**Kick-off memo: pallet-lifting warehouse robot**

A warehouse operator wants to stop sending fork trucks into its picking aisles. It needs a low driverless robot that drives under a loaded pallet on a stand, lifts it, carries it away and sets it down on another stand. The operator runs and repairs its machines itself. We plan 300 a year.

**Load.** 600 kg including the pallet, up to 1 m high, with its centre of gravity within 100 mm of the pallet's middle. Pallets are 1200 x 1000 x 150 mm with runners both ways. The middle runners are 180 mm wide lengthwise and 196 mm wide crosswise.

**Stands.** The pallet's underside is 330 mm above the floor, and the legs leave 850 mm clear. We want 20 mm of air when driving in and 20 mm when carrying out. Stands are set close together, so nothing may stick out past the pallet's ends.

**Work.** At least 1.5 m/s with the load, and a full lift within 6 s. It turns on the spot, laden, in a 1.8 m aisle. It makes about 12 transfers an hour of 50 m each through an 8-hour shift, and recharges without staff.

**Site.** Dry concrete with waves of up to 10 mm, ramps of up to 3 %, grit and the odd spill.

**Safety.** ISO 3691-4 applies. No power loss or broken drive part may drop a load.

**Repair.** One technician with hand tools changes the battery within 30 minutes. Two people can push a dead, laden robot out of an aisle. The site hoist carries 250 kg, so the robot may weigh 200 kg at most.

**Our shop.** We build welded handling equipment. Our deburring drum takes cut blanks up to 300 mm long; larger ones are deburred by hand. We have no press for large plastic mouldings.

The designer's answer:

**What 600 kg on a 330 mm stand asks for**

The carrying face must sit at 310 mm or lower when driving in and reach 350 mm or more when lifted. I choose 300 and 360 mm, a stroke of 60. I aim at 160 kg, but my tally of the pieces runs nearer 179 kg, so I calculate with 180 kg, or 780 kg laden. The centre of a load 1 m high then lies 860 mm above the floor. That height, with an offset of 100 mm, governs stability.

**Two driven wheels near the middle**

Steered wheels at both ends would also turn on the spot, but they need steering drives and room to swing. Two driven wheels, one each side, need neither. The lift stands 45 mm behind their axle. A square-cornered pallet then sweeps a circle of 2 x √(500² + 645²) = 1,632 mm.

**Keeping grip without lifting the castors**

Four castors and two wheels on a rigid frame would rock on waves of 10 mm. Drive wheels sprung from such a frame also fail. A stop of 0.8 m/s² down a 3 % ramp takes 780 x 1.09 = 850 N. At a friction of 0.4 that needs 2.1 kN on the drive wheels, more than the empty robot weighs.

So each side has a rocker, a 20 mm S235 plate with the drive wheel 285 mm ahead of its pivot and a castor 135 mm behind. The wheel takes 135/420 = 32 % of the pivot's load, so grip grows with the pallet. A spring of 670 N, 125 mm ahead of the pivot, adds 670 x 125/420 = 200 N. A third pivot carries a castor beam with the two front castors. Both drive wheels in a 10 mm hollow turn their rockers about 1.6° against the frame; the stops allow 3°.

Three pivots cost stability. The rockers' pivots lie 240 mm behind the lift. For the load alone, the front lifts at 9.81 x 240/772 = 3.0 m/s², or 1.8 with the load 100 mm to the rear. Sideways, a load 100 mm off in the worst direction lies 80 mm inside the line between two pivots, measured across the robot, and begins to roll at 9.81 x 80/772 = 1.0 m/s². I therefore limit starts to 0.5, stops to 0.8 and curves to 0.5 m/s². Steel heels on the beam catch the frame after 3° of roll.

**Wheel drives**

With a rolling resistance of 2 %, a 3 % ramp takes 780 x 9.81 x 0.05 = 383 N, or 16 N m a wheel at 85 mm radius. A 750 W servo motor gives 2.4 N m; through a 15:1 hypoid reducer at 90 % that is 32 N m rated, with 96 peak. At 200 rpm the 170 mm wheel runs at 1.78 m/s. The reducer's own output bearings carry the wheel. The tyre is TPU of 80 Shore A, moulded on an aluminium hub. The brakes hold 2 x 2.4 x 15/0.085 = 847 N, against 230 N on the ramp.

**One screw to lift, four rods to steady**

A scissor lift fits the height only with flat arms; at 15° it needs 6.2/tan 15° = 23 kN. A 25 x 5 ball screw pushes straight up. Load and carriage weigh about 6.2 kN and take 6,200 x 0.005/(2π x 0.9) = 5.5 N m. A 400 W motor drives it through a 10:1 gearbox and a 2:1 toothed belt, at 12.5 mm/s, with its current limited to 9 kN of lift, or 12 at peak. The 16 N m brake sits on the screw itself, so once closed it holds the load even without the belt.

The screw must not feel the load's offset. Its nut tube hangs in a gimbal with 1 mm of float, and four 30 mm rods in bushes take the moment. With the load 100 mm off in a stop of 0.8 m/s², that is (589 + 280)/4 = 217 N m at each rod's 28 mm neck, or 102 MPa with the M10 thread in it. The lift's base is 24 mm thick and milled on both faces. I estimate that it tilts the bushes by 0.7 mrad where they allow 1; this is to be tested.

The top plate is a cross of 560 x 600 mm. Its six rubber pads bear only under the pallet's middle runners.

**A frame that fits between wheels and lift**

A 6 mm floor plate carries S235 tubes, 30 x 40 x 3 below and 25 x 25 x 3 above; only the two long rails are of S355. With the load 100 mm to one side, one long rail takes about 5.1 kN. As a point load on a 495 mm span that gives 129 MPa without help from the plate. The pads under pivots and lift are milled first, welded in last while clamped in the jig, then drilled. This is meant to keep the faces true without milling a whole frame; their flatness after welding is to be measured.

**Making 300 a year**

Tubes are sawn, plates are laser or plasma cut, and round parts are turned. Small blanks go through the drum; floor plate, arms, deck and side panels are brushed by hand, so their edge breaks are drawn. Tray, wheel guards, battery strap and lift base are too long for the drum as well; their edge breaks aren't in the model yet. Without a large press, the end shells are vacuum formed from 3 mm ABS, with walls leaning 1.1° to leave the tool. Side panels are bent 3 mm aluminium, and the deck is 2 mm steel. A collar on the deck keeps grit and spills off the screw.

**Seeing people and stopping**

Two scanners at opposite corners see 270° each, 230 mm above the floor. That plane passes over a 200 mm lying test piece, so an obstacle camera at each end covers the floor. Between a stand's legs, where the fields are muted, speed is held to 0.08 m/s. The robot then stops in 8 mm. The bumpers have 9 mm of rubber, but some of it is used up before they switch and some can't be squeezed away, so a deeper profile or a lower speed has to be worked out.

**Power and cables**

The battery holds 48 V x 27 Ah = 1,296 Wh, an average of 162 W over 8 hours. Electronics and released brakes take about 80 W, which leaves 80 W for driving and lifting. Contacts at the rear meet a charging dock. The wheel motors' cables have free loops for the rockers' swing, and the pallet sensor's has one for the stroke. Battery leads run along the left side, in clips on the lift's base.

Motors with reducers, screw, brakes, castors, battery, drives, scanners and cameras are bought.

**Assembly and repair**

The welded frame takes floor-mounted electrics, rockers, beam and castors, then the lift built up on its base. Battery, tray, cameras and covers follow, and the carriage drops in from above. The belt is reached through a floor hatch, branch fuses and wheel drives through lids in the deck.

The battery slides out at the rear. The bumper unclips, then 18 screws free its rail, the shell, the sill, the camera bracket, the strap and the stops. A round and a diamond pin put the cameras back in place. A held key releases the wheel brakes, and a socket beside it takes a 24 V hand pack if the battery is dead. Four M10 eye-bolt threads lift the robot.

**Check against the brief**

Rod catches, a sensor on the screw, lower scanners and the charging dock, all called for below, are not in the model that follows; each of them holds up its release, and so do the stops still to be measured.

- 600 kg, 1 m high, 100 mm off: met by calculation for each set acceleration alone; a stop in a curve on a ramp is to be tested. The frame rolled onto a heel brings the long rail to an estimated 220 MPa. S235 would give only 235/220 = 1.07 against yield; S355 gives 355/220 = 1.6. A rear castor may see 2.8 kN of its 2.9. Both are to be tested; the castor's rating must also hold at 1.78 m/s, or a stronger one be fitted. Fatigue of the rail's welds and of the rods' square-cornered necks is still to be calculated.
- Pallet's runners: met when centred, with 5 mm to spare beside the pads at the narrower runner; how closely the robot centres itself is to be tested.
- Stands: met. 30 mm of air each way; 752 mm over the bumpers between legs at 850; 1,042 mm long and inside the pallet's ends.
- Speed and lift: met, 1.78 m/s and 60/12.5 = 4.8 s.
- Aisle: met, 1.63 m. That leaves 84 mm on each side, less than the 0.5 m of ISO 3691-4, so the operator must be asked whether the aisle can be run as a hazard zone.
- Waves: met. Ramps: to be tested. With the load to one side, the lighter wheel keeps 770 N; a stop needs a friction of 0.4 on the level and 425/770 = 0.55 down a ramp. Grit and spills: to be tested; dusty or wet floors need a lower speed. At the 0.4 used above, a ramp stop falls to (2 x 0.4 x 770 - 230)/780 = 0.5 m/s² and takes 3.2 m, not 2. The scanners' field at full speed is therefore 3.6 m long, which leaves 0.4 m for the response; fields and speed must then be corrected from stops measured on ramps, grit and spills.
- 8-hour shift: to be tested. Recharging without staff: missed so far; the robot has its contacts, but the dock is still to be designed: its charger, its sprung contacts and how the robot lines up with them have to be worked out.
- ISO 3691-4: missed for a person lying on the floor, whom the scanners' plane passes over; the rest is to be tested. Low obstacles rest on the cameras, which are not safety-rated. The scanners must sit lower, so that their plane meets the 200 mm test piece; that opens the shells, and room beside lamps and castors, with a clear view along the robot's sides and ends, has to be worked out. The castor wells are open below; whether they need guards must be settled too.
- No dropped load: met for power loss, and for a belt or motor that breaks while the brake is closed; to be tested for a motor that breaks during a lift, since the brake must first close; missed so far for a belt that breaks then, since the motor's encoder can't see the screw run back, so a sensor on the screw must be added; missed for a broken screw or nut, which have no second load path. Spring-applied catches on the guide rods must grip against any fall and open only for lowering; their size, room and weight, and the drop if a part breaks while lowering, have to be worked out. A broken gimbal lets the load down only 1 mm, onto the nut tube's shoulder of 31 mm mean radius; at a friction of 0.1 that holds the tube with 0.1 x 6,200 x 0.031 = 19 N m against the screw's 5.5.
- Battery in 30 minutes: to be tested; 18 screws are the price of closed covers.
- Pushing: about 780 x 9.81 x 0.02 = 153 N plus the drag of the gears, to be tested.
- 200 kg: met without the rod catches, at 160 kg specified and 179 by tally; to be weighed with them.
- 300 a year: the processes suit it; not costed.

design.py (build123d, millimetres) builds the pieces and their assembly, and ends with product, the parts list, where each made piece names the folder of its shop programs. Its other words: bodies: what moves as one, the first standing still; joins: how the copies of a body hold; joints: a tree, each at 0 in the pose drawn; stops: copies that meet at the end of a range; couples: gears, screws, belts and cables; rolls: how it runs on the floor; springs: their two ends; cables: drawn only; order: each copy with the way it comes from, and how far; show: about six seconds of the product at work; along: threaded on before the wire is fixed; bends: pressed aside as the other moves; carries: the load of its use; yearly: how many are made in a year; spec: the ratings, loads, sizes and flows of such a product; drives: what moves each axis; tools: tool points with their payload; unit: two parts of one bought reducer or screw. Part 1 of 4:

FILE: design.py
"""Pallet-lifting warehouse robot: differential drive on rockers, four castors, ball-screw lift. The front faces -y, +x is its left."""

import functools
import math
import re
from itertools import pairwise

from build123d import *


# ---- Body ----
BODY_W, BODY_L, CORNER_R = 720, 1010, 80
SKIRT_Z, SHOULDER_Z, TOP_Z, SHOULDER_W = 26, 199, 208, 34
SKIN, SKIN_R = 3, 5  # wall and inside radius of shells and side panels
LEAN = 1.1  # the walls lean in so that the shell leaves its hollow tool
SEAM_Y, SEAM_GAP = 293, 1
HUMP_W, HUMP_L, HUMP_Y, HUMP_Z, HUMP_DRAFT, HUMP_R, HUMP_BLEND = 392, 42, -387, 219, 10, 6, 3
SLOT_W, SLOT_H, SLOT_Z = 86, 22, 152
WINDOW_W, WINDOW_H, WINDOW_Z, WINDOW_R = 88, 42, 87, 3.5
PANE_T, PANE_LAP, BEZEL_W = 2, 6, 6
EYE = [(-92, 183), (-40, 173), (20, 166), (88, 160), (68, 143), (0, 143), (-50, 157)]  # lamp opening seen across the corner: toward the middle of the end, height
EYE_R, LAMP_Z = 2.1, 162
LENS_T, LENS_H, LENS_LEG, LENS_R = 3, 52, 62, CORNER_R - SKIN - 0.1
ARCH_R, ARCH_FOOT = 92, 78
PANEL_FLANGE, PANEL_SCREW_X, PANEL_SCREW_Y = 28, 341, (-255, -130, 130, 255)
BUTTON_Y, BUTTON_HOLE = 200, 16.25
KEY_Y, RESCUE_Y = 165, 130  # on the left shoulder, ahead of the axle
COLLAR_W, COLLAR_L, COLLAR_Z, DECK_T = 500, 720, 247, 2
LID_LAP, LID_END = 8, 16
LID_OPENINGS = {"Service lid": (300, 184), "Drive lid": (120, 66)}  # over the tray, and over each wheel's drive
SCANNER_X, SCANNER_Y, SCANNER_D, SCANNER_HOLE = -256, -380, 56, 60  # its axis stands outside both walls of the collar, so it sees along them
FILLER_SCREW, FILLER_BACK, FILLER_TAB = -222, 15, (48, 30)
COVER_HOLE, DECK_HOLE = 8, 6.5  # for M5, in the covers that the deck clamps and in the deck
SCAN_Z, SCANNER_LOW, SCANNER_BACK = 230, 152, 58.5
BUMPER_OUT, BUMPER_H, BUMPER_R = 16, 20, 7
RAIL_H, RAIL_DEPTH, RAIL_T, RAIL_LIP, RAIL_MOUTH = 16, 7, 1.5, 1.2, 11  # the C-rail of a contact edge
EDGE_FOOT, EDGE_BARB, EDGE_PLAY = 4, 0.6, 0.1  # the edge's foot ends that far out, clear of the rail's screws
BUMPER_Z = SKIRT_Z + BUMPER_H / 2
BUMPER_SCREW_X, BUMPER_SCREW_Y = 150, 310
BACKING_T, BACKING_GAP, BACKING_X, BACKING_Y = 4, 0.5, 136, 296  # steel stands behind the whole of each bumper: two corner bars that end there, and a sill between them
SILL_T, SILL_L, SILL_HOLES = 3, 270, [(x, 12) for x in (-100, 0, 100)]
BUMPER_LEAD_X, BUMPER_PLUG, BUMPER_PLUG_IN = 75, 8, 14  # its M8 plug reaches in through rail and shell

# ---- Frame ----
FLOOR_Z, FLOOR_T = 20, 6
FLOOR_TOP = FLOOR_Z + FLOOR_T
NOTCH_W, NOTCH_R, NOTCH_GAP, WELL_R = 156, 2, 5, 74  # NOTCH_GAP: beside the heads of the reducers' screws
RELIEF_X, RELIEF_W = 186, 40  # under each reducer, for its swing
HATCH, HATCH_NOSE, HATCH_GAP, HATCH_EDGE = (224, 254), (120, 58), 0.5, 12  # under the rods' ends and the belt
HATCH_TAB, HATCH_TAB_HOLE = (40, 20, 6), -10
TUBE_W, TUBE_H, POST, TUBE_WALL, TUBE_R, VENT = 30, 40, 25, 3, 4, 5
TUBE_TOP, FRAME_TOP = FLOOR_TOP + TUBE_H, TOP_Z - SKIN
RAIL_X, TOP_RAIL_X, POST_Y, CROSS_Y, TAIL_Y = 155, 225, 306, 192, 494
NOSE_X, NOSE_Y = 35, -POST_Y - POST / 2  # two nose tubes carry the castor beam's pad, one behind each pair of seat screws
TOP_RAIL_SCREWS, TOP_CROSS_SCREWS = (-270, -90, 90, 270), (-120, 0, 120)
BOSS_W, BOSS_H, BOSS_THREAD, EYE_HOLE = 30, 20, 10, 26  # for DIN 580 M10 eye bolts, whose collar passes the deck

# ---- Wheels ----
WHEEL_D, WHEEL_W, WHEEL_X = 170, 48, 303  # WHEEL_X: the inner face; the width lets the tyre rise clear behind the side panel
AXLE_Z = WHEEL_D / 2
RIM_D, CAP_SEAT, CAP_T, CAP_PCD, CAP_TAP = 130, 114, 3, 98, 9
DISH_D, WEB_Z, WEB_T, PILOT_D, WHEEL_PCD = 84, 10, 12, 40, 63
TREAD_T, TYRE_WALL = 8, 6  # behind the tyre's outer wall the hub reaches out to the tread
CORE_D, CORE_W = WHEEL_D - 2 * TREAD_T, WHEEL_W - TYRE_WALL
GUARD_R, GUARD_W, GUARD_NECK, GUARD_T, GUARD_FOOT_Y = 104, 46, 22, 1.5, (-118, -134)

# ---- Rockers, beam and castors ----
# The frame stands on three pivots; the rockers' lie 240 behind the lift. Under 600 kg, stacked 1 m high, the front castors lift at 2.9 m/s2, or at 1.8 if it lies 100 to the rear; a stop gives 0.8, and the brakes 1.1.
# A spring on each rocker preloads its drive wheel. With that load 100 to one side the lighter wheel keeps 770 N: a stop asks a friction of 0.4, and the brakes 0.55.
ARM_T, ROCKER_X, PIVOT_Y, PIVOT_Z, ROCKER_SWING = 20, 290, 285, 88, 3
BEAM_Y, BEAM_SWING, FRONT_CASTOR_X, REAR_CASTOR_X, REAR_CASTOR_Y = -400, 3, 180, 275, 420
PIN_D, PIN_PRESS, PIN_COLLAR, JOURNAL_D, PIN_END = 30, 0.04, 33, 25.01, 37
CLIP_GROOVE, CLIP_SLOT = 23.9, 1.3  # DIN 471, 25 x 1.2
PIVOT_BEARING, SEAT_BORE = (25, 52, 15), 51.98  # 6205 on a k5 journal, in an N7 bore
SEAT_GAP, SEAT_T, SEAT_W, SEAT_L, SEAT_FOOT, SEAT_RISE, SEAT_LIP = 12, 20, 68, 112, 12, 35, 45
SEAT_SCREW, SEAT_DOWEL, SEAT_TOP_SCREW = 45, 16, 12
SEAT_MID = SEAT_GAP + SEAT_T / 2
PAD_L, PAD_W, PAD_T = 120, 76, 12
PAD_TOP = FLOOR_TOP + PAD_T
ROCKER_PAD_NOSE, OUTRIGGER_END = 140, 50  # how far a rocker's pad reaches ahead of the pivot, and its outrigger behind
SEAT_DROP, SEAT_TOP = PIVOT_Z - PAD_TOP, PIVOT_Z + SEAT_RISE
BUFFER_X, BUFFER_D, BUFFER_H, BUFFER_STUD = 48, 20, 15, 18
ROCKER_BUFFER, BUFFER_SWING = 85, 2  # ahead of the pivot; it cushions the last degree of the wheel's drop
HEELS = [(-134, -116), (40, 58)]  # from the pivot; they land on the pad, steel on steel, and end the swing with the encoder 6.6 above the floor plate
BEAM_HEELS, PAD_EARS = [(-86, -68), (68, 86)], (176, 30)  # beyond its buffers the beam's heels land on two ears of its pad, and catch the frame if a load rolls it
SPRING_LEVER, SPRING_IN = 125, 27  # ahead of the pivot, and inboard of the rocker
SPRING_WIRE, SPRING_D, SPRING_COILS, SPRING_FREE, SPRING_L = 4.5, 28, 13, 115, 88  # 25 N/mm: 670 N as fitted, 510 and 830 at the heels
LUG_Z, LUG_T, LUG_HOLE, SPRING_FLANGE, SPRING_NOSE, STUD_L = 54, 10, 18, 3, 17, 170
SPRING_Z = LUG_Z + LUG_T + SPRING_FLANGE
CASTOR_D, CASTOR_H, CASTOR_TRAIL, CASTOR_TREAD, CASTOR_PLATE = 75, 105, 25, 24, (108, 80, 5)
CASTOR_HOLES = [(x, y) for x in (-44, 44) for y in (-30, 30)]
CASTOR_PAD_T = 10
ARM_SEAT = CASTOR_H + CASTOR_PAD_T - PIVOT_Z  # where an arm lies on its castor plate, above the pivot
SPIGOT_D, REDUCER_HOLES = 90, [(y, z) for y in (-38, 38) for z in (-48, 48)]
HYPOID_IN, HYPOID_UP, WHEEL_MOTOR_Y, WHEEL_RATIO = 50, 15, -115, 15
REDUCER_X = ROCKER_X - ARM_T / 2
REDUCER_FLANGE, REDUCER_SCREW = 10, 8
NOTCH_X = REDUCER_X - REDUCER_FLANGE - REDUCER_SCREW - NOTCH_GAP
GUIDE_T, GUIDE_W, GUIDE_HOLE, GUIDE_X, GUIDE_Y, GUIDE_Z, GUIDE_FOOT = 2, 28, 16, 222, (106, 134), 123, (-7, 7)

# ---- Lift ----
LIFT_Y, STROKE, OVERRUN = 45, 60, 2
PLATE_D, PLATE_T, PLATE_Z = 336, 15, 297
PLATE_TOP = PLATE_Z + PLATE_T
RING_D, RING_BORE, RING_H, RING_PCD = 300, 264, 34, 282  # a fixed ring: the lift stands off the axle, and doesn't turn its load
ROD_D, ROD_AT, ROD_L = 30, 85, 190
ROD_SEAT, ROD_SEAT_L = 28, 21
FLANGE_D, FLANGE_T, FLANGE_NOSE, FLANGE_SPIGOT, FLANGE_WEB, FLANGE_PCD = 76, 10, 10, 40, 8, 62
# The nut tube hangs in a gimbal inside the ring, and floats along its pins: the rods take the load's moment, and the ball nut only its weight.
NUT_TUBE_D, NECK_D, NECK_BORE, NECK_HOLE, FLOAT = 68, 52, 30, 56, 1  # the neck passes the plate
GIMBAL_D, GIMBAL_H, GIMBAL_RISE, GIMBAL_PIN, GIMBAL_PRESS, GIMBAL_PLAY = 86, 22, 13, (12, 28), 0.03, 0.1
GIMBAL_BLOCK, GIMBAL_SCREW = (50, 14, 25), 17
GIMBAL_Z, GIMBAL_BORE, GIMBAL_BLOCK_Y = PLATE_TOP + GIMBAL_RISE, NECK_D + 2 * FLOAT, (GIMBAL_D + GIMBAL_BLOCK[1]) / 2 + FLOAT
NUT_SKIRT, DUST_COLLAR = 14, (76, 22, 106, 3)  # the tube's skirt stays inside the collar: its diameter and height, and its flange's
DUST_PLAY, DUST_PCD, TUBE_HOLE = 1, 92, 72
CABLE_TUBE_AT, CABLE_TUBE_D, CABLE_TUBE_L = (105, 0), 28, 97
CABLE_TUBE_SEAT, CABLE_TUBE_PRESS, CABLE_TUBE_BORE = 26, 0.07, 22
SWITCH_ROD_AT, SWITCH_ROD_D, SWITCH_ROD_L, FLAG_D, FLAG_H = (131, -88), 10, 114, 21, 12  # the flag stands so far out that the rod above it stays beyond a switch's range
TOP_PLATE_Z, TOP_T, TOP_ARMS = PLATE_TOP + RING_H, 10, ((560, 186), (180, 600))
LOAD_PAD, LOAD_PAD_R, LOAD_PAD_X, LOAD_PAD_Y, BLOCK_PAD_Y = (170, 60, 4), 8, 245, 265, 55
PALLET_Z = TOP_PLATE_Z + TOP_T + LOAD_PAD[2]
FIT = 0.04  # play of a spigot, taken off the shaft

# ---- Lift drive ----
LIFT_PAD_T, LIFT_PAD_L, LIFT_PAD_Y = 10, 250, -5
BASE_Z, BASE_T, BASE_W, BASE_L = TUBE_TOP + LIFT_PAD_T, 24, 340, 260  # milled on both faces; the rated load tilts the sleeves by 0.7 mrad, and their bushes allow 1
BASE_TOP = BASE_Z + BASE_T
BASE_SCREWS, BASE_DOWEL, BASE_TAP, BASE_WASHER = (-110, 0, 100), 50, 14, (8.4, 16, 1.6)
SLEEVE_D, SLEEVE_SPIGOT, SLEEVE_WELL, BUSH_D, BUSH_L, BUSH_PLAY = 48, 6, 41, 34, 30, 0.1
ROD_SHANK = ROD_D - 0.03  # f7, for ISO 3547 bushes in H7 bores
ROD_LOW = PLATE_Z - ROD_L
SLEEVE_TOP = PLATE_Z - FLANGE_T - FLANGE_NOSE - STROKE - OVERRUN
WASHER_D, WASHER_T = 38, 6
HOUSING_D, HOUSING_T, HOUSING_SPIGOT, HOUSING_LOW, HOUSING_LIP, BRAKE_PCD = 132, 6, 62, 66, 41, 112
SCREW_BEARING = (20, 47, 14)  # 7204 B, in an H7 bore
BORE_GROOVE, BORE_SLOT = 49.5, 1.85  # DIN 472, 47 x 1.75
SPACER_D, SPACER_L = 27, 6
BEARING_Z, BRAKE_Z = HOUSING_LOW + SPACER_L, BASE_TOP + HOUSING_T
BRAKE_D, BRAKE_L, BRAKE_HUB, BRAKE_HUB_L, BRAKE_DISC = 128, 48.4, 34, 20, (100, 9)
SHAFT_SEAL, BRAKE_COVER = (25, 35, 7), (131, 18)  # DIN 3760, in the brake's bore; the rubber ring round its air gap
CUP_D, CUP_T, CUP_RIM, CUP_Z = 78, 2, 8, BRAKE_Z + BRAKE_L + 1.1
SCREW_D, SCREW_LEAD, SCREW_END, SCREW_TOP = 25, 5, 17, 282
NUT_Z, NUT_D, NUT_L, NUT_FLANGE, NUT_FLANGE_T, NUT_PCD = 228, 40, 51, 62, 10, 51  # DIN 69051 flange nut
NUT_ANGLES = (0, 45, 135, 180, 225, 315)
NUT_TUBE_Z = NUT_Z + NUT_FLANGE_T
BELT_PITCH, BELT_TEETH, BELT_W, BELT_C, SMALL_TEETH, LARGE_TEETH = 5, 90, 15, 149.15, 20, 40  # HTD 5M
PULLEY_Z, PULLEY_HUB, PULLEY_L, LOCK_NUT_T = 30, 8, 28, 6
LOCK_THREAD_TOP = HOUSING_LOW + SPACER_L / 2  # the lock nut's thread runs from the pulley's shoulder to halfway through the spacer
MOTOR_PLATE_T, GEARBOX_SPIGOT, GEARBOX_PCD, GEARBOX_SHAFT, LIFT_RATIO, LIFT_MOTOR_UP, LIFT_MOTOR_Y = 8, 40, 52, 14, 10, 42, -76
MOTOR_SLOTS, SLOT_TRAVEL = [(x, y) for x in (-49, 49) for y in (-22, 28)], 6  # about the gearbox's axis; the slots tension the belt
SWITCH_WALL_Y, SWITCH_L, SWITCH_FOOT = -56, 40, [(-9.5, 22), (9.5, 22)]
SWITCH_Z = [PLATE_Z - SWITCH_ROD_L + FLAG_H, PLATE_Z - SWITCH_ROD_L - STROKE]  # at each end of the stroke the flag's leading edge reaches a switch's axis

# ---- Electrics ----
BATTERY, STRAP_Y, STRAP_W, STRAP_T = (264, 230, 140), 350, 40, 2
BATTERY_Y = CROSS_Y + (TUBE_W + BATTERY[1] + 1) / 2
STRAP_PAD_L, STRAP_PAD_X, STRAP_GAP = 30, 113, 4
BATTERY_STOP_X, BATTERY_STOP_FOOT = 100, [(-11, 19), (11, 19)]
TRAY_Z, TRAY_T, TRAY_W, TRAY_Y = 156, 3, 280, (-440, -96)
TRAY_TOP = TRAY_Z + TRAY_T
TRAY_POSTS = [(-122, -108), (122, -108), (-85, -428), (85, -428)]
BOARD, BOARD_R, BOARD_AT, BOARD_T, BOARD_HOLE, STANDOFF_H = (124, 84), 3, (68, -166), 1.6, 3.2, 8
BOARD_HOLES = [(x, y) for x in (-57, 57) for y in (-37, 37)]
BOARD_ROWS = (("supply", "brake", "lamp 1", "lamp 2", "lamp 3", "lamp 4"), ("safety", "computer", "bus", "upper", "lower", "pallet", "reset"))
BOARD_PLUGS = {name: (14 * (k - 3), y) for row, y in zip(BOARD_ROWS, (-34, 34)) for k, name in enumerate(row)}
LAMP_BOARD, LAMP_BOARD_R, LAMP_HOLES, LAMP_WALL, LAMP_T, LAMP_STEM = (72, 24), 2, [(31, 0), (-31, 0)], 42, 2, 36
LAMP_FOOT_Y, LAMP_BLOCK = 17, (LAMP_STEM, 16, 8)  # each lamp hangs from a block under its shell's top, clear of the castors
LAMP_FOOT, LAMP_HANG = [(x, LAMP_FOOT_Y) for x in (-9, 9)], FRAME_TOP - LAMP_BLOCK[2]
BRACKET_T, SENSOR_WALL_Y, SENSOR_WALL_W, SENSOR_FOOT, CAMERA_SCREW, CAMERA_L = 3, -470, 110, [(-35, -451), (35, -451)], 22.5, 25
SENSOR_DOWELS, SENSOR_DOWEL, SENSOR_PRESS = [(-46, -451), (46, -451)], (4, 8), 0.03  # a round pin and a diamond pin set a bracket back in its place after the battery has been out
SENSOR_PIN_HOLE, DIAMOND_W, DIAMOND_ANGLE = 4.1, 3.4, 60  # their reamed holes in the floor plate; the diamond's width along the line between the pins, and the angle of its flats
SCANNER_SCREWS, SCANNER_PLATE_X = [(-22, 160), (22, 160), (-22, 172), (22, 172)], (-198, -180)
EAR_T, TUBE_SCREW = 3, 4
FLOOR_CAMERA_AT, FLOOR_CAMERA_HOLE = (0, 89), 38  # from the lift's axis; on the lift's base its lens is 100 above the ground, where it sees 100 x 75
SIGHT, SHROUD_T, SHROUD_FOOT, SHROUD_SCREW = (82, 62), 2, 3, 50  # the hatch's opening, and the shroud from there up to the base
BLOCK_OPENING = (62, 38)
SPEAKER_AT, SPEAKER_SCREW = (0, -254), 21
SPEAKER_VENTS = [(-15, 26), (0, 42), (15, 26)]  # slots: x, length
UP, DOWN, LEFT, RIGHT, REAR, FRONT = (0, 0, 1), (0, 0, -1), (1, 0, 0), (-1, 0, 0), (0, 1, 0), (0, -1, 0)
# The distribution block's two plus bars, with their plugs; only the contactor joins them.
LIVE_BAR = {"battery": (24, 13), "to contactor": (24, -13), "24 V": (8, -13), "12 V": (8, 13)}
SWITCHED_BAR = {"from contactor": (-24, -13), "right": (-24, 13), "lift": (-8, -13), "left": (-8, 13)}
# Each boxed unit: its size, one of its two opposite screw holes, and its sockets (place on the case, way out).
UNITS = {
    "drive": ((60, 80, 56), (0, 45), {"a": ((18, -14, 56), UP), "b": ((18, 14, 56), UP), "supply": ((-18, 0, 56), UP), "bus in": ((-18, -26, 56), UP), "bus out": ((-18, 26, 56), UP), "speed": ((0, 0, 56), UP)}),
    "converter": ((64, 44, 25), (38, 0), {"in": ((-18, 0, 25), UP), "out": ((18, 0, 25), UP)}),
    "contactor": ((46, 46, 50), (30, 0), {"in": ((12, 8, 50), UP), "out": ((-12, 8, 50), UP), "coil": ((0, -14, 50), UP)}),
    "block": ((68, 50, 30), (40, 0), {"minus": ((0, 0, 0), DOWN), **{name: ((*at, 0), DOWN) for bar in (LIVE_BAR, SWITCHED_BAR) for name, at in bar.items()}}),
    "fuse": ((60, 24, 22), (36, 0), {"in": ((-18, 0, 22), UP), "out": ((18, 0, 22), UP)}),
    "floor camera": ((44, 44, 36), (28, 0), {"data": ((0, 10, 36), UP)}),
    "computer": ((150, 84, 36), (81, 0), {**{f"left {k + 1}": ((75, y, 18), LEFT) for k, y in enumerate((-30, -14, 14, 30))}, **{f"right {k + 1}": ((-75, y, 18), RIGHT) for k, y in enumerate((-30, -14, 14, 30))}, "network": ((-40, 42, 10), REAR)}),
    "network": ((80, 40, 24), (46, 0), {"computer": ((30, -20, 10), FRONT), "aerial 1": ((-26, -20, 10), FRONT), "aerial 2": ((-40, 12, 16), RIGHT), "supply": ((40, 12, 16), LEFT), "safety": ((-40, -12, 16), RIGHT)}),
    "safety": ((84, 62, 26), (0, 37), {**{f"right {k + 1}": ((-42, 12 * k - 24, 13), RIGHT) for k in range(5)}, **{f"rear {k + 1}": ((x, 31, 13), REAR) for k, x in enumerate((-32, -18, 18, 32))}, **{f"front {k + 1}": ((x, -31, 13), FRONT) for k, x in enumerate((-32, -18, 18, 32))},
                                       "key": ((20, -12, 26), UP), "rear camera": ((-20, 12, 26), UP)}),
    "terminals": ((56, 26, 14), (34, 0), {name: ((11 * k - 22, 0, 14), UP) for k, name in enumerate(("converter", "rescue", "network", "safety", "board"))}),
}
PLUG = (10, 9, 8)
LARGE_CLIP = (18, 12, 1.4, 17, 5.3)  # P-clip: bore, width, band, from the cable to the screw, screw hole

# ---- The load: a pallet with runners both ways, its weight within 100 of its middle ----
PALLET, PALLET_R, FORK_Z, FORK_X, FORK_Y = (1000, 1200, 150), 40, (22, 119), (90, 350), (98, 425)
CARTON = (590, 508, 245)

# ---- Screws: pitch, clearance hole, countersink of ISO 10642 ----
PITCH = {3: 0.5, 4: 0.7, 5: 0.8, 6: 1, 8: 1.25, 10: 1.5}
CLEAR = {3: 3.4, 4: 4.5, 5: 5.5, 6: 6.6, 8: 9, 10: 11}
SINK = {3: 6.72, 4: 8.96, 6: 13.44}
CLINCH_HOLE, STANDOFF_HOLE, DOWEL, LEAD_IN = 5.4, 4.2, 6, 0.5
DOWEL_HOLE = 6.2  # in the bearing seats and the lift's base, which drop over the dowels of their pads; the screws' friction takes the load
EDGE_BREAK, LONG_EDGE = 0.3, 22  # on blanks too large for the tumbler, which are brushed after cutting; edges across a plate are shorter than LONG_EDGE
RIVET_HOLE, RIVET_HEAD, RIVET_L, RIVET_THREAD = 7, 8, 9.8, 5.5  # blind rivet nut M5 with a small countersunk head, as set
LOW = (Align.CENTER, Align.CENTER, Align.MIN)
HIGH = (Align.CENTER, Align.CENTER, Align.MAX)


def tan(degrees):
    return math.tan(math.radians(degrees))


def polar(diameter, angles):
    return [(diameter / 2 * math.cos(math.radians(a)), diameter / 2 * math.sin(math.radians(a))) for a in angles]


def frame_at(origin, z, x=None):
    """A place whose z points along z."""
    return Plane(origin, x_dir=x, z_dir=z).location


def leaned(z):
    """How far the walls have drawn in at that height."""
    return (z - SKIRT_Z) * tan(LEAN)


def belly(swing, buffer):
    """How far an arm's underside lies below its pivot, so that it meets a buffer that far out after that swing."""
    return (SEAT_DROP - BUFFER_H - (buffer + BUFFER_D / 2) * tan(swing)) * math.cos(math.radians(swing))


def sole(u, swing=ROCKER_SWING):
    """A point of an arm, that far along it, which lies on the pad at the end of the swing."""
    return u, abs(u) * tan(swing) - SEAT_DROP / math.cos(math.radians(swing))


def xy(places):
    return [(p.position.X, p.position.Y) for p in places]


# ---- Places: left before right, front before rear ----
SIDES = (1, -1)
ENDS = [Rot(0, 0, 0), Rot(0, 0, 180)]
FLIP = Rot(180, 0, 0)
LIFT = Pos(0, LIFT_Y)
PIVOTS = [*[frame_at((s * ROCKER_X, PIVOT_Y, PIVOT_Z), LEFT, REAR) for s in SIDES], frame_at((0, BEAM_Y, PIVOT_Z), FRONT, LEFT)]
SEATS = [pivot * Rot(0, turn, 0) * Pos(0, 0, SEAT_GAP) for pivot in PIVOTS for turn in (0, 180)]
PADS = [*[Location((s * ROCKER_X, PIVOT_Y, FLOOR_TOP), (0, 0, 90)) for s in SIDES], Pos(0, BEAM_Y, FLOOR_TOP)]
PAD_SCREWS = [(x, y) for x in (-SEAT_SCREW, SEAT_SCREW) for y in (-SEAT_MID, SEAT_MID)]
PAD_DOWELS = [(x, y) for x in (-SEAT_DOWEL, SEAT_DOWEL) for y in (-SEAT_MID, SEAT_MID)]
PAD_BUFFERS, ROCKER_BUFFERS, PAD_STUDS = [(-BUFFER_X, 0), (BUFFER_X, 0)], [(-ROCKER_BUFFER, 0)], [(-SPRING_LEVER, s * SPRING_IN) for s in SIDES]
BUFFERS = [pad * Pos(*p) for pad, places in zip(PADS, (ROCKER_BUFFERS, ROCKER_BUFFERS, PAD_BUFFERS)) for p in places]
SPRINGS = [Location((s * (ROCKER_X - SPRING_IN), PIVOT_Y - SPRING_LEVER, 0), (0, 0, 90 - 90 * s)) for s in SIDES]  # x points to the rocker
CASTORS = [*[Pos(s * REAR_CASTOR_X, REAR_CASTOR_Y, CASTOR_H) for s in SIDES], *[Pos(s * FRONT_CASTOR_X, BEAM_Y, CASTOR_H) for s in SIDES]]  # on the rockers, then on the beam
WHEELS = [frame_at((s * WHEEL_X, 0, AXLE_Z), (s, 0, 0), UP) for s in SIDES]
WHEEL_MOTORS = [frame_at((s * (REDUCER_X - HYPOID_IN), WHEEL_MOTOR_Y, AXLE_Z + HYPOID_UP), FRONT, (-s, 0, 0)) for s in SIDES]
WHEEL_HOLES, CAP_HOLES = polar(WHEEL_PCD, range(0, 360, 60)), polar(CAP_PCD, range(0, 360, 120))
GUARD_X = ROCKER_X + SEAT_MID + 1
GUARD_FEET = [(s * GUARD_X, y) for s in SIDES for y in GUARD_FOOT_Y]
RODS = [(x * ROD_AT, y * ROD_AT) for y in (-1, 1) for x in SIDES]
SLEEVE_HOLES, FLANGE_HOLES = polar(FLANGE_PCD, range(45, 360, 90)), polar(FLANGE_PCD, range(0, 360, 90))
HOUSING_HOLES, BRAKE_HOLES = polar(BRAKE_PCD, (30, 150, 270)), polar(BRAKE_PCD, (90, 210, 330))
NUT_HOLES, GIMBAL_HOLES = polar(NUT_PCD, NUT_ANGLES), [(x * GIMBAL_SCREW, y * GIMBAL_BLOCK_Y) for y in SIDES for x in SIDES]
RING_HOLES, GEARBOX_HOLES = polar(RING_PCD, [22.5 + 45 * k for k in range(8)]), polar(GEARBOX_PCD, range(45, 360, 90))
GEARBOX = LIFT * Pos(0, -BELT_C, BASE_Z)
LIFT_MOTOR = GEARBOX * frame_at((0, LIFT_MOTOR_Y, LIFT_MOTOR_UP), FRONT, RIGHT)
SWITCH_BRACKET = LIFT * Pos(SWITCH_ROD_AT[0], SWITCH_WALL_Y, BASE_TOP)
SWITCHES = [LIFT * frame_at((SWITCH_ROD_AT[0], SWITCH_ROD_AT[1] + FLAG_D / 2 + 2, z), FRONT, LEFT) for z in SWITCH_Z]
PALLET_SENSOR = LIFT * Pos(*CABLE_TUBE_AT, TOP_PLATE_Z + TOP_T)
CORNER_X, CORNER_Y = BODY_W / 2 - CORNER_R - leaned(LAMP_Z), BODY_L / 2 - CORNER_R - leaned(LAMP_Z)
LAMPS = [end * Location((s * CORNER_X, -CORNER_Y, 0), (0, 0, 180 + 45 * s)) for end in ENDS for s in SIDES]  # y points out of the corner
LAMP_BOARDS = [lamp * frame_at((0, LAMP_WALL + STANDOFF_H, LAMP_Z), REAR, RIGHT) for lamp in LAMPS]
LAMP_BRACKETS = [lamp * Pos(0, LAMP_WALL + LAMP_T, LAMP_HANG) * FLIP for lamp in LAMPS]
LENSES = [end * Location((s * CORNER_X, -CORNER_Y, LAMP_Z), (-LEAN, -s * LEAN, 0)) * Rot(0, 0, -90 if s > 0 else 180) for end in ENDS for s in SIDES]
BUMPER_SCREWS = [frame_at((-BODY_W / 2, -BUMPER_SCREW_Y, BUMPER_Z), RIGHT, FRONT), *[frame_at((x, -BODY_L / 2, BUMPER_Z), FRONT, LEFT) for x in (-BUMPER_SCREW_X, BUMPER_SCREW_X)], frame_at((BODY_W / 2, -BUMPER_SCREW_Y, BUMPER_Z), LEFT, REAR)]
BUMPER_LEAD = frame_at((BUMPER_LEAD_X, -BODY_L / 2, BUMPER_Z), FRONT, LEFT)
BACKING_IN = SKIN + BACKING_GAP
SILLS = [end * Pos(0, BACKING_IN - BODY_L / 2, FLOOR_TOP) for end in ENDS]
SLOPE = math.degrees(math.atan2(TOP_Z - SHOULDER_Z, SHOULDER_W))
SHOULDER_X = BODY_W / 2 - leaned(SHOULDER_Z)
STOP_AT, START_AT, KEY_AT, RESCUE_AT = [Location((-SHOULDER_X + 0.55 * SHOULDER_W, y, SHOULDER_Z + 0.55 * (TOP_Z - SHOULDER_Z)), (0, -SLOPE, 0)) for y in (-BUTTON_Y, BUTTON_Y, KEY_Y, RESCUE_Y)]
DECK_SCREWS = [*[(s * TOP_RAIL_X, y) for s in SIDES for y in TOP_RAIL_SCREWS], *[(s * x, -s * POST_Y) for s in SIDES for x in (*TOP_CROSS_SCREWS, FILLER_SCREW)]]
LIDS = {"Service lid": [Pos(0, -187, TOP_Z + DECK_T)], "Drive lid": [Location((s * 175, sum(GUIDE_Y) / 2, TOP_Z + DECK_T), (0, 0, 90)) for s in SIDES]}
LID_HOLES = {name: [(s * (w + LID_END) / 2, y) for s in SIDES for y in ((-l / 3, l / 3) if l > 100 else (0,))] for name, (w, l) in LID_OPENINGS.items()}
LID_SCREWS = [lid * Pos(*p) for name, lids in LIDS.items() for lid in lids for p in LID_HOLES[name]]
HATCH_SCREWS = [LIFT * Location((s * (w / 2 - HATCH_EDGE), y, FLOOR_Z), (0, 0, 90 - 90 * s)) for s in SIDES for w, y in ((HATCH[0], 45), (HATCH[0], -45), (HATCH_NOSE[0], -146))]  # x points to the nearest edge
DRIVES = [Pos(GUIDE_X - 18, sum(GUIDE_Y) / 2, FLOOR_TOP), Location((18 - GUIDE_X, sum(GUIDE_Y) / 2, FLOOR_TOP), (0, 0, 180)), Pos(-95, -234, FLOOR_TOP)]  # left wheel, right wheel, lift
CONVERTERS = [Pos(0, -184, FLOOR_TOP), Pos(-92, -152, FLOOR_TOP)]  # 24 V, 12 V
CONTACTOR, FUSE, FLOOR_CAMERA = Pos(92, -152, FLOOR_TOP), Location((RAIL_X, 448, TUBE_TOP), (0, 0, -90)), LIFT * Pos(*FLOOR_CAMERA_AT, BASE_TOP)
COMPUTER, NETWORK, SAFETY, TERMINALS = Pos(0, -378, TRAY_TOP), Pos(-70, -258, TRAY_TOP), Pos(-62, -162, TRAY_TOP), Location((15, -252, TRAY_TOP), (0, 0, 90))
BLOCK = Pos(85, -248, TRAY_TOP)  # its fuses lie under the service lid, and its plugs under the tray
SHROUD = LIFT * Pos(*FLOOR_CAMERA_AT, FLOOR_TOP)
SHROUD_HOLES, DUST_HOLES = [(s * SHROUD_SCREW, 0) for s in SIDES], polar(DUST_PCD, (90, 210, 330))
BOSSES = [(x * (TOP_RAIL_X - (POST + BOSS_W) / 2), y * (POST_Y - (POST + BOSS_W) / 2)) for y in (-1, 1) for x in SIDES]
CONTROL_BOARD = Pos(*BOARD_AT, TRAY_Z + STANDOFF_H)


def ears(unit, place):
    """Where the two screws of a boxed unit stand."""
    x, y = UNITS[unit][1]
    return [place * Pos(s * x, s * y) for s in SIDES]


def wall_at(z):
    """The middle of a shell's inner face at that height; z points out."""
    return Location((0, leaned(z) + SKIN - BODY_L / 2, z), (90 - LEAN, 0, 0))


FLOOR_EARS = [e for unit, places in (("drive", DRIVES), ("converter", CONVERTERS), ("contactor", [CONTACTOR])) for place in places for e in ears(unit, place)]
TRAY_EARS = [*ears("computer", COMPUTER), *ears("network", NETWORK), *ears("safety", SAFETY), *ears("terminals", TERMINALS), *ears("block", BLOCK)]
FUSE_EARS, CAMERA_EARS = ears("fuse", FUSE), ears("floor camera", FLOOR_CAMERA)
SPEAKER_SCREWS = [(SPEAKER_AT[0] + x * SPEAKER_SCREW, SPEAKER_AT[1] + y * SPEAKER_SCREW) for x in SIDES for y in SIDES]
SILL_SCREWS = [sill * Pos(*p) for sill in SILLS for p in SILL_HOLES]
SENSOR_FEET = [end * Pos(x, y, FLOOR_TOP) for end in ENDS for x, y in SENSOR_FOOT]
SENSOR_PINS = [end * Pos(x, y, FLOOR_TOP) for end in ENDS for x, y in SENSOR_DOWELS]
BATTERY_STOPS = [Pos(s * BATTERY_STOP_X, BATTERY_Y + BATTERY[1] / 2, FLOOR_TOP) for s in SIDES]
BATTERY_STOP_FEET = [stop * Pos(*p) for stop in BATTERY_STOPS for p in BATTERY_STOP_FOOT]
PANEL_SCREWS = [(s * PANEL_SCREW_X, s * y) for s in (-1, 1) for y in PANEL_SCREW_Y]
# P-clips carry both battery leads over the lift's base.
LARGE_CLIPS = [Location((167, y, BASE_TOP), (0, 0, 180)) for y in (-25, 120)]
LARGE_CLIP_SCREWS = [p * Pos(LARGE_CLIP[3], 0, 2 * LARGE_CLIP[2]) for p in LARGE_CLIPS]
FLOOR_TAPS = {3: SPEAKER_SCREWS, 4: [*xy(FLOOR_EARS), *GUARD_FEET], 5: [*xy(SENSOR_FEET), *xy(BATTERY_STOP_FEET), *xy(SILL_SCREWS), *TRAY_POSTS]}


# ---- Features that many pieces share ----
def drill(d, depth, places, z=0):
    """Holes into the piece being built, down from each place: (x, y) at height z, or a Location."""
    with Locations(*[p if isinstance(p, Location) else Pos(*p, z) for p in places]):
        Cylinder(d / 2, depth, align=HIGH, mode=Mode.SUBTRACT)


def tap(m, depth, places, z=0):
    """Blind threads, drilled three pitches deeper."""
    drill(m, depth, places, z)
    drill(round(m - PITCH[m], 1), depth + 3 * PITCH[m], places, z)


def countersink(m, depth, places, z=0):
    """Holes for ISO 10642 screws."""
    drill(CLEAR[m], depth, places, z)
    with Locations(*[p if isinstance(p, Location) else Pos(*p, z) for p in places]):
        Cone(CLEAR[m] / 2, SINK[m] / 2, (SINK[m] - CLEAR[m]) / 2, align=HIGH, mode=Mode.SUBTRACT)


def seat(d, depth, places, z=0):
    """Bores that fit, with their lead-in."""
    drill(d, depth, places, z)
    with Locations(*[p if isinstance(p, Location) else Pos(*p, z) for p in places]):
        Cone(d / 2, d / 2 + LEAD_IN, LEAD_IN, align=HIGH, mode=Mode.SUBTRACT)


def slot(d, travel, depth, places, z=0):
    """Slots along y, down from each place."""
    for p in places:
        with BuildSketch(Plane(p if isinstance(p, Location) else Pos(*p, z))) as outline:
            SlotCenterToCenter(travel, d, rotation=90)
        extrude(outline.sketch, -depth, mode=Mode.SUBTRACT)


def turned(*corners):
    """Adds a body of revolution about z. Corners: (diameter, z), or (diameter, z, chamfer)."""
    points = [Vector(c[0] / 2, c[1]) for c in corners]
    outline = []
    for k, (corner, point) in enumerate(zip(corners, points)):
        beside = (points[k - 1], points[(k + 1) % len(points)])
        outline += [point + (p - point).normalized() * corner[2] for p in beside] if len(corner) > 2 else [point]
    with BuildSketch(Plane.XZ) as half:
        with BuildLine():
            Polyline(*outline, close=True)
        make_face()
    revolve(half.sketch, Axis.Z)


def folded(line, t, r):
    """The section of a bent sheet that lies on the left of the line, with inside radius r."""
    points = [Vector(p) for p in line]
    ways = [(b - a).normalized() for a, b in pairwise(points)]
    normals = [Vector(-w.Y, w.X) for w in ways]
    mitres = [normals[0], *[(a + b) / (1 + a.dot(b)) for a, b in pairwise(normals)], normals[-1]]
    back = [p + m * t for p, m in zip(points, mitres)]
    with BuildSketch() as section:
        with BuildLine():
            Polyline(*back[::-1], *points, close=True)
        make_face()
        for k, (before, after) in enumerate(pairwise(ways), 1):
            inner, outer = (back[k], points[k]) if before.cross(after).Z > 0 else (points[k], back[k])
            fillet(section.vertices().sort_by_distance(inner)[0], r)
            fillet(section.vertices().sort_by_distance(outer)[0], r + t)
    return section.sketch


def slab(w, l, t, r, z=0):
    """Adds a plate with round corners, standing on z."""
    with BuildSketch(Plane.XY.offset(z)) as outline:
        RectangleRounded(w, l, r)
    extrude(outline.sketch, t)


def level_edges(part, low, high):
    return [e for e in part.edges() if e.bounding_box().size.Z < 0.001 and low < e.center().Z < high]


def break_edges(longer=LONG_EDGE, covered=lambda edge: False):
    """Breaks the square cut edges of the piece being built, on both of its faces."""
    normals = {}
    for face in faces():
        for edge in face.edges():
            normals.setdefault(edge, []).append(face.normal_at(edge @ 0.5))
    chamfer([edge for edge, (a, *others) in normals.items() if edge.length > longer and not covered(edge) and any(a.get_angle(b) > 45 for b in others)], EDGE_BREAK)


# ======== Covers ========
@functools.cache
def hull(inset, low):
    """The body's outside, or with an inset the room within it, from the height low up."""
    knee = inset * tan((90 - LEAN - SLOPE) / 2)
    rows = [(low, leaned(low) + inset, CORNER_R - inset), (SHOULDER_Z - knee, leaned(SHOULDER_Z - knee) + inset, CORNER_R - inset), (TOP_Z - inset, leaned(SHOULDER_Z) + SHOULDER_W + inset * tan(SLOPE / 2), CORNER_R - SHOULDER_W)]
    with BuildPart() as body:
        for z, back, r in rows:
            with BuildSketch(Plane.XY.offset(z)):
                RectangleRounded(BODY_W - 2 * back, BODY_L - 2 * back, r)
        loft(ruled=True)
        fillet(level_edges(body, SHOULDER_Z - SKIN - 1, SHOULDER_Z + 1), SKIN_R + SKIN - inset)
        for rise in (0, HUMP_Z - TOP_Z):  # the hump over the aerial
            back = inset * tan((90 - HUMP_DRAFT) / 2) + rise * tan(HUMP_DRAFT)
            with BuildSketch(Plane.XY.offset(TOP_Z - inset + rise)):
                with Locations((0, HUMP_Y)):
                    RectangleRounded(HUMP_W - 2 * back, HUMP_L - 2 * back, 16 - back)
        loft(ruled=True)
        fillet(level_edges(body, HUMP_Z - inset - 1, HUMP_Z + 1), HUMP_R - inset)
        fillet([e for e in level_edges(body, TOP_Z - inset - 1, TOP_Z - inset + 1) if abs(e.center().Y - HUMP_Y) < HUMP_L and abs(e.center().X) < HUMP_W / 2 + 1], HUMP_BLEND + inset)
    return body.part


def eye_plane(side):
    """Looks out of a front corner; its x runs toward the middle of the front on the right side, away from it on the left."""
    return Plane((side * CORNER_X, -CORNER_Y, 0), x_dir=(1, side, 0), z_dir=(side, -1, 0))


def eye(side):
    with BuildSketch() as opening:
        with BuildLine():
            Polyline(*[(-side * u, z) for u, z in EYE], close=True)
        make_face()
        fillet(opening.vertices(), EYE_R)
    return opening.sketch


def scanner_slot(inset=0):
    """Open toward the seam, so that a shell slides off its end of the robot; it widens for the filler's screw"""
    with BuildSketch() as opening:
        with Locations((SCANNER_X, -SEAM_Y)):
            SlotCenterToCenter(2 * (-SCANNER_Y - SEAM_Y), SCANNER_HOLE - 2 * inset, rotation=90)
            RectangleRounded(FILLER_TAB[0] - inset, 2 * (FILLER_TAB[1] - inset), 5, align=(Align.MIN, Align.CENTER))
    return opening.sketch


def make_end_shell():
    with BuildPart() as shell:
        add(hull(0, SKIRT_Z))
        add(hull(SKIN, SKIRT_Z - 1), mode=Mode.SUBTRACT)
        split(bisect_by=Plane.XZ.offset(SEAM_Y + SEAM_GAP / 2), keep=Keep.TOP)
        with BuildSketch(Plane.XZ.offset(BODY_L / 2 - 15)):
            with Locations((0, SLOT_Z)):
                SlotOverall(SLOT_W, SLOT_H)
            with Locations((0, WINDOW_Z)):
                RectangleRounded(WINDOW_W, WINDOW_H, WINDOW_R)
        extrude(amount=20, mode=Mode.SUBTRACT)
        for side in SIDES:
            extrude(eye_plane(side).offset(10) * eye(side), CORNER_R, dir=eye_plane(side).z_dir, mode=Mode.SUBTRACT)
        extrude(Plane.XY.offset(TOP_Z + 1) * scanner_slot(), -10, mode=Mode.SUBTRACT)
        drill(COVER_HOLE, 10, [(x, -POST_Y) for x in TOP_CROSS_SCREWS], TOP_Z + 1)  # under the deck
        drill(6, 6, BUMPER_SCREWS)  # behind the bumper
        drill(BUMPER_PLUG + 2, 6, [BUMPER_LEAD])
    return shell.part


def make_filler():  # closes the shell's slot behind the scanner
    with BuildPart() as filler:
        with BuildSketch():
            add(scanner_slot(SEAM_GAP / 2))
            with Locations((SCANNER_X, -SEAM_Y - SEAM_GAP / 2)):
                Rectangle(2 * SCANNER_HOLE, -SCANNER_Y - SEAM_Y - SEAM_GAP / 2 - FILLER_BACK, align=(Align.CENTER, Align.MAX), mode=Mode.INTERSECT)
            with Locations((SCANNER_X, SCANNER_Y)):
                Circle(SCANNER_D / 2 + 1, mode=Mode.SUBTRACT)
        extrude(amount=SKIN)
        drill(COVER_HOLE, SKIN, [(FILLER_SCREW, -POST_Y)], SKIN)
    return filler.part


def shoulder_panel(buttons, brushed):
    half, top = BODY_W / 2, SHOULDER_X - SHOULDER_W
    line = [(POST / 2 - TOP_RAIL_X, TOP_Z), (-top, TOP_Z), (-SHOULDER_X, SHOULDER_Z), (-half, SKIRT_Z), (PANEL_FLANGE - half, SKIRT_Z)]
    with BuildPart() as panel:
        extrude(Plane.XZ * folded(line, SKIN, SKIN_R), SEAM_Y - SEAM_GAP / 2, both=True)
        with BuildSketch(Plane(Location((leaned(AXLE_Z) - half, 0, AXLE_Z), (0, LEAN, 0)) * Plane.YZ.location)):  # the wheel arch
            Circle(ARCH_R)
            with Locations((0, -math.sqrt(ARCH_R**2 - ARCH_FOOT**2))):
                Rectangle(2 * ARCH_FOOT, ARCH_R, align=(Align.CENTER, Align.MAX))
        extrude(amount=PANEL_FLANGE + 5, both=True, mode=Mode.SUBTRACT)
        if brushed:
            break_edges()
        drill(BUTTON_HOLE, SKIN + 2, [p * Pos(0, 0, 1) for p in buttons])
        drill(COVER_HOLE, SKIN, [(-TOP_RAIL_X, y) for y in TOP_RAIL_SCREWS], TOP_Z)
        drill(CLINCH_HOLE, SKIN, [(-PANEL_SCREW_X, y) for y in PANEL_SCREW_Y], SKIRT_Z + SKIN)
    return panel.part


def make_side_panel(brushed=True):
    return shoulder_panel([STOP_AT, START_AT], brushed)


def make_service_panel(brushed=True):  # the left side's, with the key switch and the rescue socket
    return shoulder_panel([STOP_AT, START_AT, KEY_AT, RESCUE_AT], brushed)


def make_deck(brushed=True):
    """A shallow tray: its four walls are the dark collar, and two corners are cut away for the scanners."""
    x, y, bend, clear = COLLAR_W / 2, COLLAR_L / 2, 2 * DECK_T, SCANNER_HOLE / 2 + 2
    with BuildPart() as deck:
        extrude(Plane.XZ * folded([(-x, COLLAR_Z), (-x, TOP_Z), (x, TOP_Z), (x, COLLAR_Z)], DECK_T, DECK_T), y - bend, both=True)
        extrude(Plane.YZ * folded([(-y, COLLAR_Z), (-y, TOP_Z), (y, TOP_Z), (y, COLLAR_Z)], DECK_T, DECK_T), x - bend, both=True)
        for end in ENDS:
            with Locations(end * Pos(x - DECK_T, -y, TOP_Z + bend + 2)):  # the side wall closes the corner
                Box(DECK_T, bend, COLLAR_Z - TOP_Z - bend - 2, align=Align.MIN)
            with BuildSketch(Plane.XY.offset(TOP_Z)):
                with Locations(end * Pos(SCANNER_X, SCANNER_Y)):
                    RectangleRounded(2 * clear, 2 * clear, 4)
            extrude(amount=COLLAR_Z, mode=Mode.SUBTRACT)
        for d, places in ((SLEEVE_D + 5, RODS), (TUBE_HOLE, [(0, 0)]), (CLINCH_HOLE, DUST_HOLES), (CABLE_TUBE_D + 5, [CABLE_TUBE_AT]), (FLAG_D + 4, [SWITCH_ROD_AT])):
            drill(d, DECK_T, [(u, v + LIFT_Y) for u, v in places], TOP_Z + DECK_T)
        drill(DECK_HOLE, DECK_T, DECK_SCREWS, TOP_Z + DECK_T)
        drill(EYE_HOLE, DECK_T, BOSSES, TOP_Z + DECK_T)
        with BuildSketch(Plane.XY.offset(TOP_Z)):
            for name, lids in LIDS.items():
                with Locations(*[Pos(0, 0, -TOP_Z - DECK_T) * lid for lid in lids]):
                    RectangleRounded(*LID_OPENINGS[name], 6)
        extrude(amount=DECK_T, mode=Mode.SUBTRACT)
        drill(CLINCH_HOLE, DECK_T, LID_SCREWS)
        if brushed:
            break_edges(covered=lambda edge: math.isclose(abs(edge.center().X), x - bend))  # in the two closed corners
    return deck.part


def make_dust_collar():
    """Stands on the deck round the nut tube, and keeps grit and spills off the screw"""
    (d, h, flange, t), bore = DUST_COLLAR, NUT_TUBE_D + DUST_PLAY
    with BuildPart() as collar:
        turned((bore, 0, 1), (flange, 0), (flange, t), (d, t), (d, h, 2), (bore, h, LEAD_IN))
        drill(5, t, DUST_HOLES, t)
    return collar.part


def deck_lid(name, brushed=False):
    w, l = LID_OPENINGS[name]
    with BuildPart() as lid:
        slab(w + 2 * LID_END, l + 2 * LID_LAP, DECK_T, 8)
        if brushed:
            break_edges()
        drill(5, DECK_T, LID_HOLES[name], DECK_T)
    return lid.part


def make_service_lid():
    return deck_lid("Service lid", brushed=True)


def make_drive_lid():
    return deck_lid("Drive lid")

def make_lamp_lens():
    with BuildPart() as lens:
        extrude(folded([(LENS_R, -LENS_LEG), (LENS_R, LENS_R), (-LENS_LEG, LENS_R)], LENS_T, LENS_R - LENS_T), LENS_H / 2, both=True)
    return lens.part


def pane(w, h):
    with BuildPart() as glass:
        slab(w + 2 * PANE_LAP, h + 2 * PANE_LAP, PANE_T, 4)
    return glass.part


def make_slot_pane():
    return pane(SLOT_W, SLOT_H)


def make_window_pane():
    return pane(WINDOW_W, WINDOW_H)


def make_bezel():
    with BuildPart() as bezel:
        with BuildSketch():
            RectangleRounded(WINDOW_W - 0.6, WINDOW_H - 0.6, WINDOW_R)
            RectangleRounded(WINDOW_W - 2 * BEZEL_W, WINDOW_H - 2 * BEZEL_W, 2, mode=Mode.SUBTRACT)
        extrude(amount=SKIN)
    return bezel.part


def round_the_end(section):
    """Adds a profile that runs round an end of the body; the section's x points out from the skirt."""
    x, y, start = BODY_W / 2, BODY_L / 2, -SEAM_Y - SEAM_GAP / 2
    with BuildLine() as skirt:
        FilletPolyline(*[(u, v, BUMPER_Z) for u, v in ((x, start), (x, -y), (-x, -y), (-x, start))], radius=CORNER_R)
    sweep(Plane.XZ.offset(-start) * Pos(x, BUMPER_Z) * section, skirt.wire())


def both_halves(half):
    return [*half, *[(x, -y) for x, y in half[::-1]]]


RAIL_THROAT = RAIL_DEPTH - RAIL_LIP
RAIL_SECTION = both_halves([(0, RAIL_H / 2), (RAIL_DEPTH, RAIL_H / 2), (RAIL_DEPTH, RAIL_MOUTH / 2), (RAIL_THROAT, RAIL_MOUTH / 2), (RAIL_THROAT, RAIL_H / 2 - RAIL_T), (RAIL_T, RAIL_H / 2 - RAIL_T)])


def make_bumper_rail():
    with BuildSketch() as section:
        Polygon(*RAIL_SECTION[::-1], align=None)
    with BuildPart() as rail:
        round_the_end(section.sketch)
        drill(5, RAIL_T + 2, [p * Pos(0, 0, RAIL_T + 1) for p in BUMPER_SCREWS])
        drill(BUMPER_PLUG + 1, RAIL_T + 2, [BUMPER_LEAD * Pos(0, 0, RAIL_T + 1)])
    return rail.part


def make_bumper():
    """One unbroken profile; its foot clips into the rail over the screws, and pulls out again."""
    side, front, neck, barb = RAIL_H / 2 + 2 * EDGE_PLAY, RAIL_DEPTH + EDGE_PLAY, RAIL_MOUTH / 2 - EDGE_PLAY, RAIL_THROAT - EDGE_PLAY
    foot = [(front, side), (front, neck), (barb, neck), (barb, RAIL_MOUTH / 2 + EDGE_BARB), (EDGE_FOOT, neck - 0.4)]
    with BuildSketch() as section:
        Polygon(*both_halves([(BUMPER_OUT, BUMPER_H / 2), (2 * EDGE_PLAY, BUMPER_H / 2), (2 * EDGE_PLAY, side), *foot]), align=None)
        fillet(section.vertices().group_by(Axis.X)[-1], BUMPER_R)
    with BuildPart() as bumper:
        round_the_end(section.sketch)
        with Locations(BUMPER_LEAD * Pos(0, 0, EDGE_FOOT + 1)):
            Cylinder(BUMPER_PLUG / 2, EDGE_FOOT + 1 + BUMPER_PLUG_IN, align=HIGH)
    return bumper.part


# ======== Frame ========
def hatch_outline(inset):
    with BuildSketch() as outline:
        with Locations((0, LIFT_Y)):
            Rectangle(HATCH[0] - 2 * inset, HATCH[1] - 2 * inset)
        with Locations((0, LIFT_Y - HATCH[1] / 2 + inset)):
            Rectangle(HATCH_NOSE[0] - 2 * inset, HATCH_NOSE[1], align=(Align.CENTER, Align.MAX))
        fillet(outline.vertices(), 12)
    return outline.sketch


def make_floor_plate():
    with BuildPart() as plate:
        with BuildSketch(Plane.XY.offset(FLOOR_Z)) as outline:
            RectangleRounded(BODY_W - 2 * SKIN, BODY_L - 2 * SKIN, CORNER_R - SKIN)
            with Locations(*[(s * BODY_W / 2, 0) for s in SIDES]):
                RectangleRounded(BODY_W - 2 * NOTCH_X, NOTCH_W, 10, mode=Mode.SUBTRACT)
                RectangleRounded(BODY_W - 2 * RELIEF_X, RELIEF_W, 10, mode=Mode.SUBTRACT)
            corners = [(BODY_W / 2 - SKIN, NOTCH_W / 2), (NOTCH_X, RELIEF_W / 2)]
            fillet([v for v in outline.vertices() if any(math.dist((abs(v.X), abs(v.Y)), p) < 0.01 for p in corners)], NOTCH_R)
            with Locations(*xy(CASTORS)):
                Circle(WELL_R, mode=Mode.SUBTRACT)
            add(hatch_outline(0), mode=Mode.SUBTRACT)
            for x, length in SPEAKER_VENTS:
                with Locations((SPEAKER_AT[0] + x, SPEAKER_AT[1])):
                    SlotOverall(length, 9, rotation=90, mode=Mode.SUBTRACT)
        extrude(amount=FLOOR_T)
        drill(12, FLOOR_T, [pad * Pos(*p) for pad in PADS for p in PAD_SCREWS])  # room for taps, reamers and screw tips
        drill(10, FLOOR_T, [pad * Pos(*p) for pad in PADS[:2] for p in PAD_STUDS])
        drill(8, FLOOR_T, [*BUFFERS, *[pad * Pos(*p) for pad in PADS for p in PAD_DOWELS]])
        break_edges(longer=2 * FLOOR_T)
        for d, places in (*FLOOR_TAPS.items(), (SENSOR_PIN_HOLE, xy(SENSOR_PINS))):  # tapped and reamed from below, where their mouths stay open
            seat(d, FLOOR_T, [Pos(*p, FLOOR_Z) * FLIP for p in places])
        countersink(4, FLOOR_T, [Pos(*p, FLOOR_Z) * FLIP for p in PANEL_SCREWS])
    return plate.part


def make_hatch():
    """Lies flush in the floor. Behind it are the belt, its four tensioning screws, the screw's lock nut and the rods' stop screws."""
    with BuildPart() as hatch:
        extrude(Plane.XY.offset(FLOOR_Z) * hatch_outline(HATCH_GAP), FLOOR_T)
        with BuildSketch(Plane(SHROUD)):
            RectangleRounded(*SIGHT, 6)
        extrude(amount=-FLOOR_T, mode=Mode.SUBTRACT)
        break_edges()
        drill(4, FLOOR_T, [SHROUD * Pos(*p) for p in SHROUD_HOLES])
        countersink(4, FLOOR_T, [p * FLIP for p in HATCH_SCREWS])
    return hatch.part


def make_camera_shroud():
    """A funnel round the floor camera's view; it shuts the belt off from the ground."""
    top = BASE_Z - FLOOR_TOP - LEAD_IN
    with BuildPart() as shroud:
        slab(2 * SHROUD_SCREW + 14, SIGHT[1] + 2 * SHROUD_T + 6, SHROUD_FOOT, 6)
        for wall, mode in ((SHROUD_T, Mode.ADD), (0, Mode.SUBTRACT)):
            for z, (w, l) in ((0, SIGHT), (top, (FLOOR_CAMERA_HOLE + 2, FLOOR_CAMERA_HOLE))):
                with BuildSketch(Plane.XY.offset(z)):
                    RectangleRounded(w + 2.2 * wall, l + 2.2 * wall, 6 + wall)
            loft(ruled=True, mode=mode)
        fillet(shroud.faces().filter_by(Plane.XY).sort_by(Axis.Z)[1].inner_wires().edges(), SHROUD_T / 2)
        drill(CLEAR[4], SHROUD_FOOT, SHROUD_HOLES, SHROUD_FOOT)
    return shroud.part


def make_lifting_boss():
    """Welded into each corner of the top frame; four eye bolts in them carry the robot."""
    with BuildPart() as boss:
        Box(BOSS_W, BOSS_W, BOSS_H, align=HIGH)
        drill(BOSS_THREAD, BOSS_H, [(0, 0)])
    return boss.part


def make_hatch_tab():
    with BuildPart() as tab:
        slab(*HATCH_TAB, 3)
        drill(4, HATCH_TAB[2], [(HATCH_TAB_HOLE, 0)], HATCH_TAB[2])
    return tab.part


PAD_X = ROCKER_X - PAD_W / 2
CROSS_FRONT, CROSS_REAR, NOSE_END = CROSS_Y - TUBE_W / 2, CROSS_Y + TUBE_W / 2, BEAM_Y + PAD_W / 2
# Each tube lies along x about its middle: width, height, length, and its holes (x, the face's way, diameter): a vent, a rivet nut's, or a thread for the main fuse or a cable guide.
TUBES = {
    "long rail": (TUBE_W, TUBE_H, CROSS_FRONT - NOSE_Y, []),
    "battery rail": (TUBE_W, TUBE_H, TAIL_Y - CROSS_REAR, [(y - (TAIL_Y + CROSS_REAR) / 2, UP, d) for y, d in ((STRAP_Y, RIVET_HOLE), *[(y, TUBE_SCREW) for _, y in xy(FUSE_EARS)])]),
    "cross beam": (TUBE_W, TUBE_H, 2 * PAD_X, [(s * GUIDE_X + x, UP, TUBE_SCREW) for s in SIDES for x in GUIDE_FOOT]),
    "outrigger": (TUBE_W, TUBE_H, PIVOT_Y + OUTRIGGER_END - CROSS_REAR, []),  # beside a rocker's pad; it leads the pivot's load into the cross beam and the tie
    "tie": (TUBE_W, TUBE_H, PAD_X - RAIL_X - 1.5 * TUBE_W, [(0, UP, VENT)]),
    "front cross": (TUBE_W, TUBE_H, 2 * RAIL_X - TUBE_W, [(60, UP, VENT)]),
    "nose tube": (TUBE_W, TUBE_H, NOSE_Y - NOSE_END, []),
    "post": (POST, POST, FRAME_TOP - POST - TUBE_TOP, [(0, UP, VENT)]),
    "top rail": (POST, POST, 2 * POST_Y - POST, [(y, UP, RIVET_HOLE) for y in TOP_RAIL_SCREWS]),
    "top cross": (POST, POST, 2 * TOP_RAIL_X + POST, [*[(x, UP, RIVET_HOLE) for x in (*TOP_CROSS_SCREWS, FILLER_SCREW)], *[(x, FRONT, RIVET_HOLE) for x in SCANNER_PLATE_X]]),
}


def tube_hole(name, x, way):
    w, h = TUBES[name][:2]
    return frame_at((x, way[1] * w / 2, way[2] * h / 2), way)


def tube(name):
    w, h, length, holes = TUBES[name]
    with BuildPart() as piece:
        with BuildSketch(Plane.YZ):
            RectangleRounded(w, h, TUBE_R)
            RectangleRounded(w - 2 * TUBE_WALL, h - 2 * TUBE_WALL, TUBE_R - TUBE_WALL, mode=Mode.SUBTRACT)
        extrude(amount=length / 2, both=True)
        for x, way, d in holes:
            (seat if d == RIVET_HOLE else drill)(d, TUBE_WALL, [tube_hole(name, x, way)])
    return piece.part


def make_long_rail():
    return tube("long rail")


def make_battery_rail():
    return tube("battery rail")


def make_cross_beam():
    return tube("cross beam")


def make_outrigger():
    return tube("outrigger")


def make_tie():
    return tube("tie")


def make_front_cross():
    return tube("front cross")


def make_nose_tube():
    return tube("nose tube")


def make_post():
    return tube("post")


def make_top_rail():
    return tube("top rail")


def make_top_cross():
    return tube("top cross")


def pivot_pad(nose, buffers, studs=(), ears=None):
    """The frame's five pads are milled before welding. They are welded in last, clamped to the jig's ground rests, and then drilled from one template."""
    with BuildPart() as pad:
        with BuildSketch() as outline:
            with Locations((-nose, 0)):
                RectangleRounded(nose + PAD_L / 2, PAD_W, 5, align=(Align.MIN, Align.CENTER))
            if ears:
                RectangleRounded(*ears, 5)
                fillet(outline.vertices().sort_by_distance((0, 0, 0))[:4], 5)
        extrude(amount=PAD_T)
        for d, places in ((10, PAD_SCREWS), (6, buffers), (DOWEL, PAD_DOWELS), *[(8, [p]) for p in studs]):
            drill(d, PAD_T, places, PAD_T)
    return pad.part
